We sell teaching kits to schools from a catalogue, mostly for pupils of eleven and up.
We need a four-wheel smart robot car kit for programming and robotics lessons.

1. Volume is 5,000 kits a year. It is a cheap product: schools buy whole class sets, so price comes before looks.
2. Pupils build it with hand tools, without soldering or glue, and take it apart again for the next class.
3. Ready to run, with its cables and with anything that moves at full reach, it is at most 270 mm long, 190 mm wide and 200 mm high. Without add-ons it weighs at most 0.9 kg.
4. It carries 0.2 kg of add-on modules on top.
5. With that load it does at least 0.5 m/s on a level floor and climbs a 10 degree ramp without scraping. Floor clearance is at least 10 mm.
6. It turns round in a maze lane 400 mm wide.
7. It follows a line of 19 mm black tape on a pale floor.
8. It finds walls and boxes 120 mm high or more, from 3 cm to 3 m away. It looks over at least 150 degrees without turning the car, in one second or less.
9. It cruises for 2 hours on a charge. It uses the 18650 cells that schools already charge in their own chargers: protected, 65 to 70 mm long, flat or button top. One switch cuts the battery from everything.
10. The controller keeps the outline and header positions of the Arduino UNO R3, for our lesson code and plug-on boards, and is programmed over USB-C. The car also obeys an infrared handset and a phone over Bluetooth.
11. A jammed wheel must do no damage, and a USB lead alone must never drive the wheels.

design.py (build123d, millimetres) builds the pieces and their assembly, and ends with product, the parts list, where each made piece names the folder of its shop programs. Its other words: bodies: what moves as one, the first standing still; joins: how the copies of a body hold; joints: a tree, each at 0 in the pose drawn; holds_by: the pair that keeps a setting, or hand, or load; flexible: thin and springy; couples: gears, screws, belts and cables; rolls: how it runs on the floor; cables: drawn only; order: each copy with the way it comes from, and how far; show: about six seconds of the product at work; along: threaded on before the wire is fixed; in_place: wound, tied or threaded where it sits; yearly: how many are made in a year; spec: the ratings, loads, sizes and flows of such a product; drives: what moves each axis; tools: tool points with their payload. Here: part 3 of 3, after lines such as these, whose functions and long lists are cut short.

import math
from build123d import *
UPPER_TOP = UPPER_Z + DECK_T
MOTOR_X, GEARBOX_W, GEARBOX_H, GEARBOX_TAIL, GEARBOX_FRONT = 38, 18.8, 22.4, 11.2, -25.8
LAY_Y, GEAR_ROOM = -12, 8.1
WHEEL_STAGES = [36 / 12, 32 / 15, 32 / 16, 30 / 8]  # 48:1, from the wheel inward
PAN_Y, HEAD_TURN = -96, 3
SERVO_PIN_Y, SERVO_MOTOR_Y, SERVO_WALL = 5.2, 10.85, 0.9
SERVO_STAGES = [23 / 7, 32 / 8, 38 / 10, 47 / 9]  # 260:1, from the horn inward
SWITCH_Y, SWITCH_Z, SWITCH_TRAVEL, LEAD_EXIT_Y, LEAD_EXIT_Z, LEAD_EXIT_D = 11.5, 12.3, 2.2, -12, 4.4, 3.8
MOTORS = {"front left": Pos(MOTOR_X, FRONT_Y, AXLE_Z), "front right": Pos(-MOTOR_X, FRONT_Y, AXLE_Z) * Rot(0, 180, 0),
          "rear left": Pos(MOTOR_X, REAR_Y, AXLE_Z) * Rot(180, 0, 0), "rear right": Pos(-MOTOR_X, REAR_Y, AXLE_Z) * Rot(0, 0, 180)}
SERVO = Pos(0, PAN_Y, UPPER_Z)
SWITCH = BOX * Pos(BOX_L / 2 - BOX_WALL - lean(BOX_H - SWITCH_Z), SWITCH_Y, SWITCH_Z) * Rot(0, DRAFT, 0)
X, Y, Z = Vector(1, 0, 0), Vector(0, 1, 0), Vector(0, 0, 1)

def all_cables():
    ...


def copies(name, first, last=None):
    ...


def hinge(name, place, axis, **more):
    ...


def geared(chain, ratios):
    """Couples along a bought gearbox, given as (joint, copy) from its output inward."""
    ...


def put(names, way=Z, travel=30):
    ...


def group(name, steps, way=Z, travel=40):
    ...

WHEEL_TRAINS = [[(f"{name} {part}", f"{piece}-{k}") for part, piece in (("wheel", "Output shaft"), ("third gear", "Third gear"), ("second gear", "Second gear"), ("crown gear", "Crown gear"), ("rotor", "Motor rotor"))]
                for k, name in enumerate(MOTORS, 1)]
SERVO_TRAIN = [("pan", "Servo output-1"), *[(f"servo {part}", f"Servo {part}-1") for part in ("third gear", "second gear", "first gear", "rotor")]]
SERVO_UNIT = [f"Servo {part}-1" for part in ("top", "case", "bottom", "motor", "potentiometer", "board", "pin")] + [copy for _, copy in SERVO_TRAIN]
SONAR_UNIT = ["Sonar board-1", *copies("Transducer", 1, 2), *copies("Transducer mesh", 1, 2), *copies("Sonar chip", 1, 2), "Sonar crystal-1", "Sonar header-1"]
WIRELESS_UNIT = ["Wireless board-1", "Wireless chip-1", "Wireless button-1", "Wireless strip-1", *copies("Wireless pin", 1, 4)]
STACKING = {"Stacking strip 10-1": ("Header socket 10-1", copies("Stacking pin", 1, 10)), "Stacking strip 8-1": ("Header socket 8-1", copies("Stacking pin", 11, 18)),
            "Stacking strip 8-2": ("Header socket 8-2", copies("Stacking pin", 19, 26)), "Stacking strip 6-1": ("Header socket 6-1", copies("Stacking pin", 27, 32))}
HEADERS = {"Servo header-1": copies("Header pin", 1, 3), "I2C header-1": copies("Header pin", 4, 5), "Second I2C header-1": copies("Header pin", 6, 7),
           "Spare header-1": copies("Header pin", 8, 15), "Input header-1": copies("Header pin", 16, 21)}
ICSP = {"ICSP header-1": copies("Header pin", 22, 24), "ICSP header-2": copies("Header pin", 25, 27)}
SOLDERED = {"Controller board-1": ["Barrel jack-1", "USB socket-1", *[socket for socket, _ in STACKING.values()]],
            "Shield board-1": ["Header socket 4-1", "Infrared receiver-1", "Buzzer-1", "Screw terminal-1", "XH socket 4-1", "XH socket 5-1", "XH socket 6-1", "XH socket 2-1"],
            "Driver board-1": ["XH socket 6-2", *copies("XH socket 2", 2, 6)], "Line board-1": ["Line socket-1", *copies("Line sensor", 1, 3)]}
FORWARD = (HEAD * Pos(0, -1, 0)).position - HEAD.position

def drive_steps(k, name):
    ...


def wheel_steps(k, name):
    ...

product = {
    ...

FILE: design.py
    "joins": [
        *[[part, board, "solder"] for board, parts in SOLDERED.items() for part in parts],
        *[[pin, "Shield board-1", "solder"] for row_of_pins in (*HEADERS.values(), *[p for _, p in STACKING.values()]) for pin in row_of_pins],
        *[[pin, "Controller board-1", "solder"] for row_of_pins in ICSP.values() for pin in row_of_pins],
        *[[pin, strip, "press"] for strip, row_of_pins in (*HEADERS.items(), *ICSP.items()) for pin in row_of_pins],
        # Pins and plugs are held by the sprung contacts of their sockets, and come out by hand
        *[[pin, socket, "press"] for socket, row_of_pins in STACKING.values() for pin in row_of_pins],
        *[[pin, "Header socket 4-1", "press"] for pin in copies("Wireless pin", 1, 4)], *[[pin, "Servo plug-1", "press"] for pin in HEADERS["Servo header-1"]],
        *[[f"XH plug {n}-{k}", f"XH socket {n}-{k}", "press"] for n, count in ((2, 6), (4, 1), (5, 1), (6, 2)) for k in range(1, count + 1)],
        ["XH plug 4-2", "Sonar header-1", "press"], ["XH plug 5-2", "Line socket-1", "press"], ["Barrel plug-1", "Barrel jack-1", "press"],
        *[[f"Rim-{k}", f"Output shaft-{k}", "press"] for k in range(1, 5)],
        *[[f"Tyre-{k}", f"Rim-{k}", "clamp"] for k in range(1, 5)],  # the soft beads are stretched 2% over the seat and grip it by themselves
        *[[f"Cable tie-{k}", f"Motor strap-{k}", "tie"] for k in range(1, 5)],
        ["Horn-1", "Servo output-1", "press"], ["Switch body-1", "Battery box-1", "glue"],
        ["Battery lid-1", "Battery box-1", "snap"], ["Pull ribbon-1", "Battery box-1", "glue"],
        *[[contact, "Battery box-1", "snap"] for contact in (*copies("Cell contact", 1, 2), "Link contact-1")],
        ["Cell spring-1", "Link contact-1", "solder"], ["Cell spring-2", "Cell contact-2", "solder"],
        ["Cell contact-1", "Switch body-1", "solder"], ["Battery fuse-1", "Cell contact-2", "solder"],
    ],
    "joints": [
        {**hinge("pan", SERVO, Z, range=[-90 - HEAD_TURN, 90 - HEAD_TURN]), "moves": "head"},
        *[hinge(joint, SERVO * Pos(0, y), Z) for (joint, _), y in zip(SERVO_TRAIN[1:], (SERVO_PIN_Y, 0, SERVO_PIN_Y, SERVO_MOTOR_Y))],
        *[hinge(joint, place * Pos(0, y, 0), axis) for train, place in zip(WHEEL_TRAINS, MOTORS.values())
          for (joint, _), y, axis in zip(train, (0, LAY_Y, 0, LAY_Y, GEARBOX_FRONT), (X, X, X, X, Y))],
        {"name": "power switch", "type": "slide", "on": "frame", "moves": "power switch", "at": list(SWITCH.position), "axis": list(-Y), "range": [0, SWITCH_TRAVEL], "holds_by": ["Switch knob-1", "Switch body-1"]},  # by its own detent; 0 is off
    ],
    "couples": [*geared(SERVO_TRAIN, SERVO_STAGES), *[couple for train in WHEEL_TRAINS for couple in geared(train, WHEEL_STAGES)]],
    "drives": [{"joint": "pan", "by": ["Servo motor-1", "Servo rotor-1"], "rated": 0.05, "peak": 0.18, "speed": 500},
               *[{"joint": train[0][0], "by": [f"Motor can-{k}", f"Motor rotor-{k}"], "rated": 0.03, "peak": 0.08, "speed": 1200} for k, train in enumerate(WHEEL_TRAINS, 1)]],
    "tools": [{"on": "Upper deck-1", "at": [0, 32, UPPER_TOP], "payload_kg": 0.2}],
    "rolls": {"along": [0, -1, 0], "wheels": [[train[0][0], f"Tyre-{k}"] for k, train in enumerate(WHEEL_TRAINS, 1)]},
    "cables": all_cables(),
    "order": [
        {"put": ["Lower deck-1"]},
        *[step for k, name in enumerate(MOTORS, 1) for step in drive_steps(k, name)],
        put(copies("Line screw", 1, 2), -Z, 15), put(copies("Spacer", 1, 2)),
        *group("line board", [{"put": ["Line board-1"]}, put("Line socket-1"), put(copies("Sensor riser", 1, 3), -Z), put(copies("Line sensor", 1, 3), -Z), put("XH plug 5-2", Y, 15)]),
        put(copies("M2 nut", 3, 4)),
        put(copies("Short pillar", 1, 4)), put(copies("Deck screw", 9, 12), -Z, 15),
        *group("driver", [{"put": ["Driver board-1"]}, put(SOLDERED["Driver board-1"])]),
        put(copies("Board screw", 1, 4)), put(["XH plug 6-2", *copies("XH plug 2", 2, 6)]),
        put(copies("Long pillar", 1, 6), Z, 45), put(copies("Deck screw", 13, 18), -Z, 15),
        *group("upper deck", [
            {"put": ["Upper deck-1"]}, put(SERVO_UNIT, -Z), put(copies("Servo screw", 1, 2)), put(copies("M2 nut", 1, 2), -Z),
            put(copies("Short pillar", 5, 8)), put(copies("Deck screw", 19, 22), -Z, 15),
            *group("controller", [{"put": ["Controller board-1"]}, put(SOLDERED["Controller board-1"]),
                                  *[put([strip, *row_of_pins]) for strip, row_of_pins in ICSP.items()]]), put(copies("Board screw", 5, 8)),
            # The lead is threaded in and tied first; its two joints and the tag's, which lie open above the rim, are soldered last
            *group("battery box", [{"put": ["Battery box-1"]}, {"put": ["Lead tie-1"], "in_place": "tied"}, put(["Switch body-1", "Switch knob-1"]), put("Cell contact-1"),
                                   *group("minus contact", [{"put": ["Cell contact-2"]}, put("Cell spring-2", -X, 10), put("Battery fuse-1", -Z, 10)]),
                                   *group("link", [{"put": ["Link contact-1"]}, put("Cell spring-1", X, 10)]), put("Pull ribbon-1")]),
            put(copies("Box screw", 1, 2)), put(copies("M3 nut", 1, 2), -Z),
            put("Lead clip-1"), put("Box screw-3"), put("M3 nut-3", -Z)], Z, 50),
        put(copies("Deck screw", 23, 28)),
        *group("shield", [{"put": ["Shield board-1"]}, put(SOLDERED["Shield board-1"]), *[put([strip, *row_of_pins]) for strip, row_of_pins in HEADERS.items()],
                          *[put([strip, *row_of_pins], -Z) for strip, (_, row_of_pins) in STACKING.items()]]),
        put(["XH plug 2-1", "XH plug 4-1", "XH plug 5-1", "XH plug 6-1", "Servo plug-1"]),
        # The sonar's socket stands over the horn's screw, so the module goes on after it
        *group("head", [{"put": ["Head bracket-1"]}, put("Horn-1", -Z), put(copies("Tapping screw", 1, 2))]), put("Horn screw-1", Z, 50),
        put(SONAR_UNIT, -FORWARD), put(copies("Sonar screw", 1, 4), FORWARD, 15), put(copies("Sonar nut", 1, 4), -FORWARD, 15), put("XH plug 4-2"), put(WIRELESS_UNIT),
        *[step for k, name in enumerate(MOTORS, 1) for step in wheel_steps(k, name)],
        put(copies("Cell", 1, 2)), put("Battery lid-1"), put("Barrel plug-1", X, 20),
    ],
    "show": [{"move": {"power switch": SWITCH_TRAVEL}, "seconds": 0.4}, {"move": {"roll": 200}, "seconds": 1.6}, {"move": {"pan": 75}, "seconds": 0.8},
             {"move": {"pan": -80}, "seconds": 1.3}, {"move": {"pan": 0}, "seconds": 0.7}, {"move": {"roll": 0}, "seconds": 1.6}],
    "spec": {"grams": 750,
             "volts": 7.4, "watts": 7, "run_hours": 2},  # cruising
}
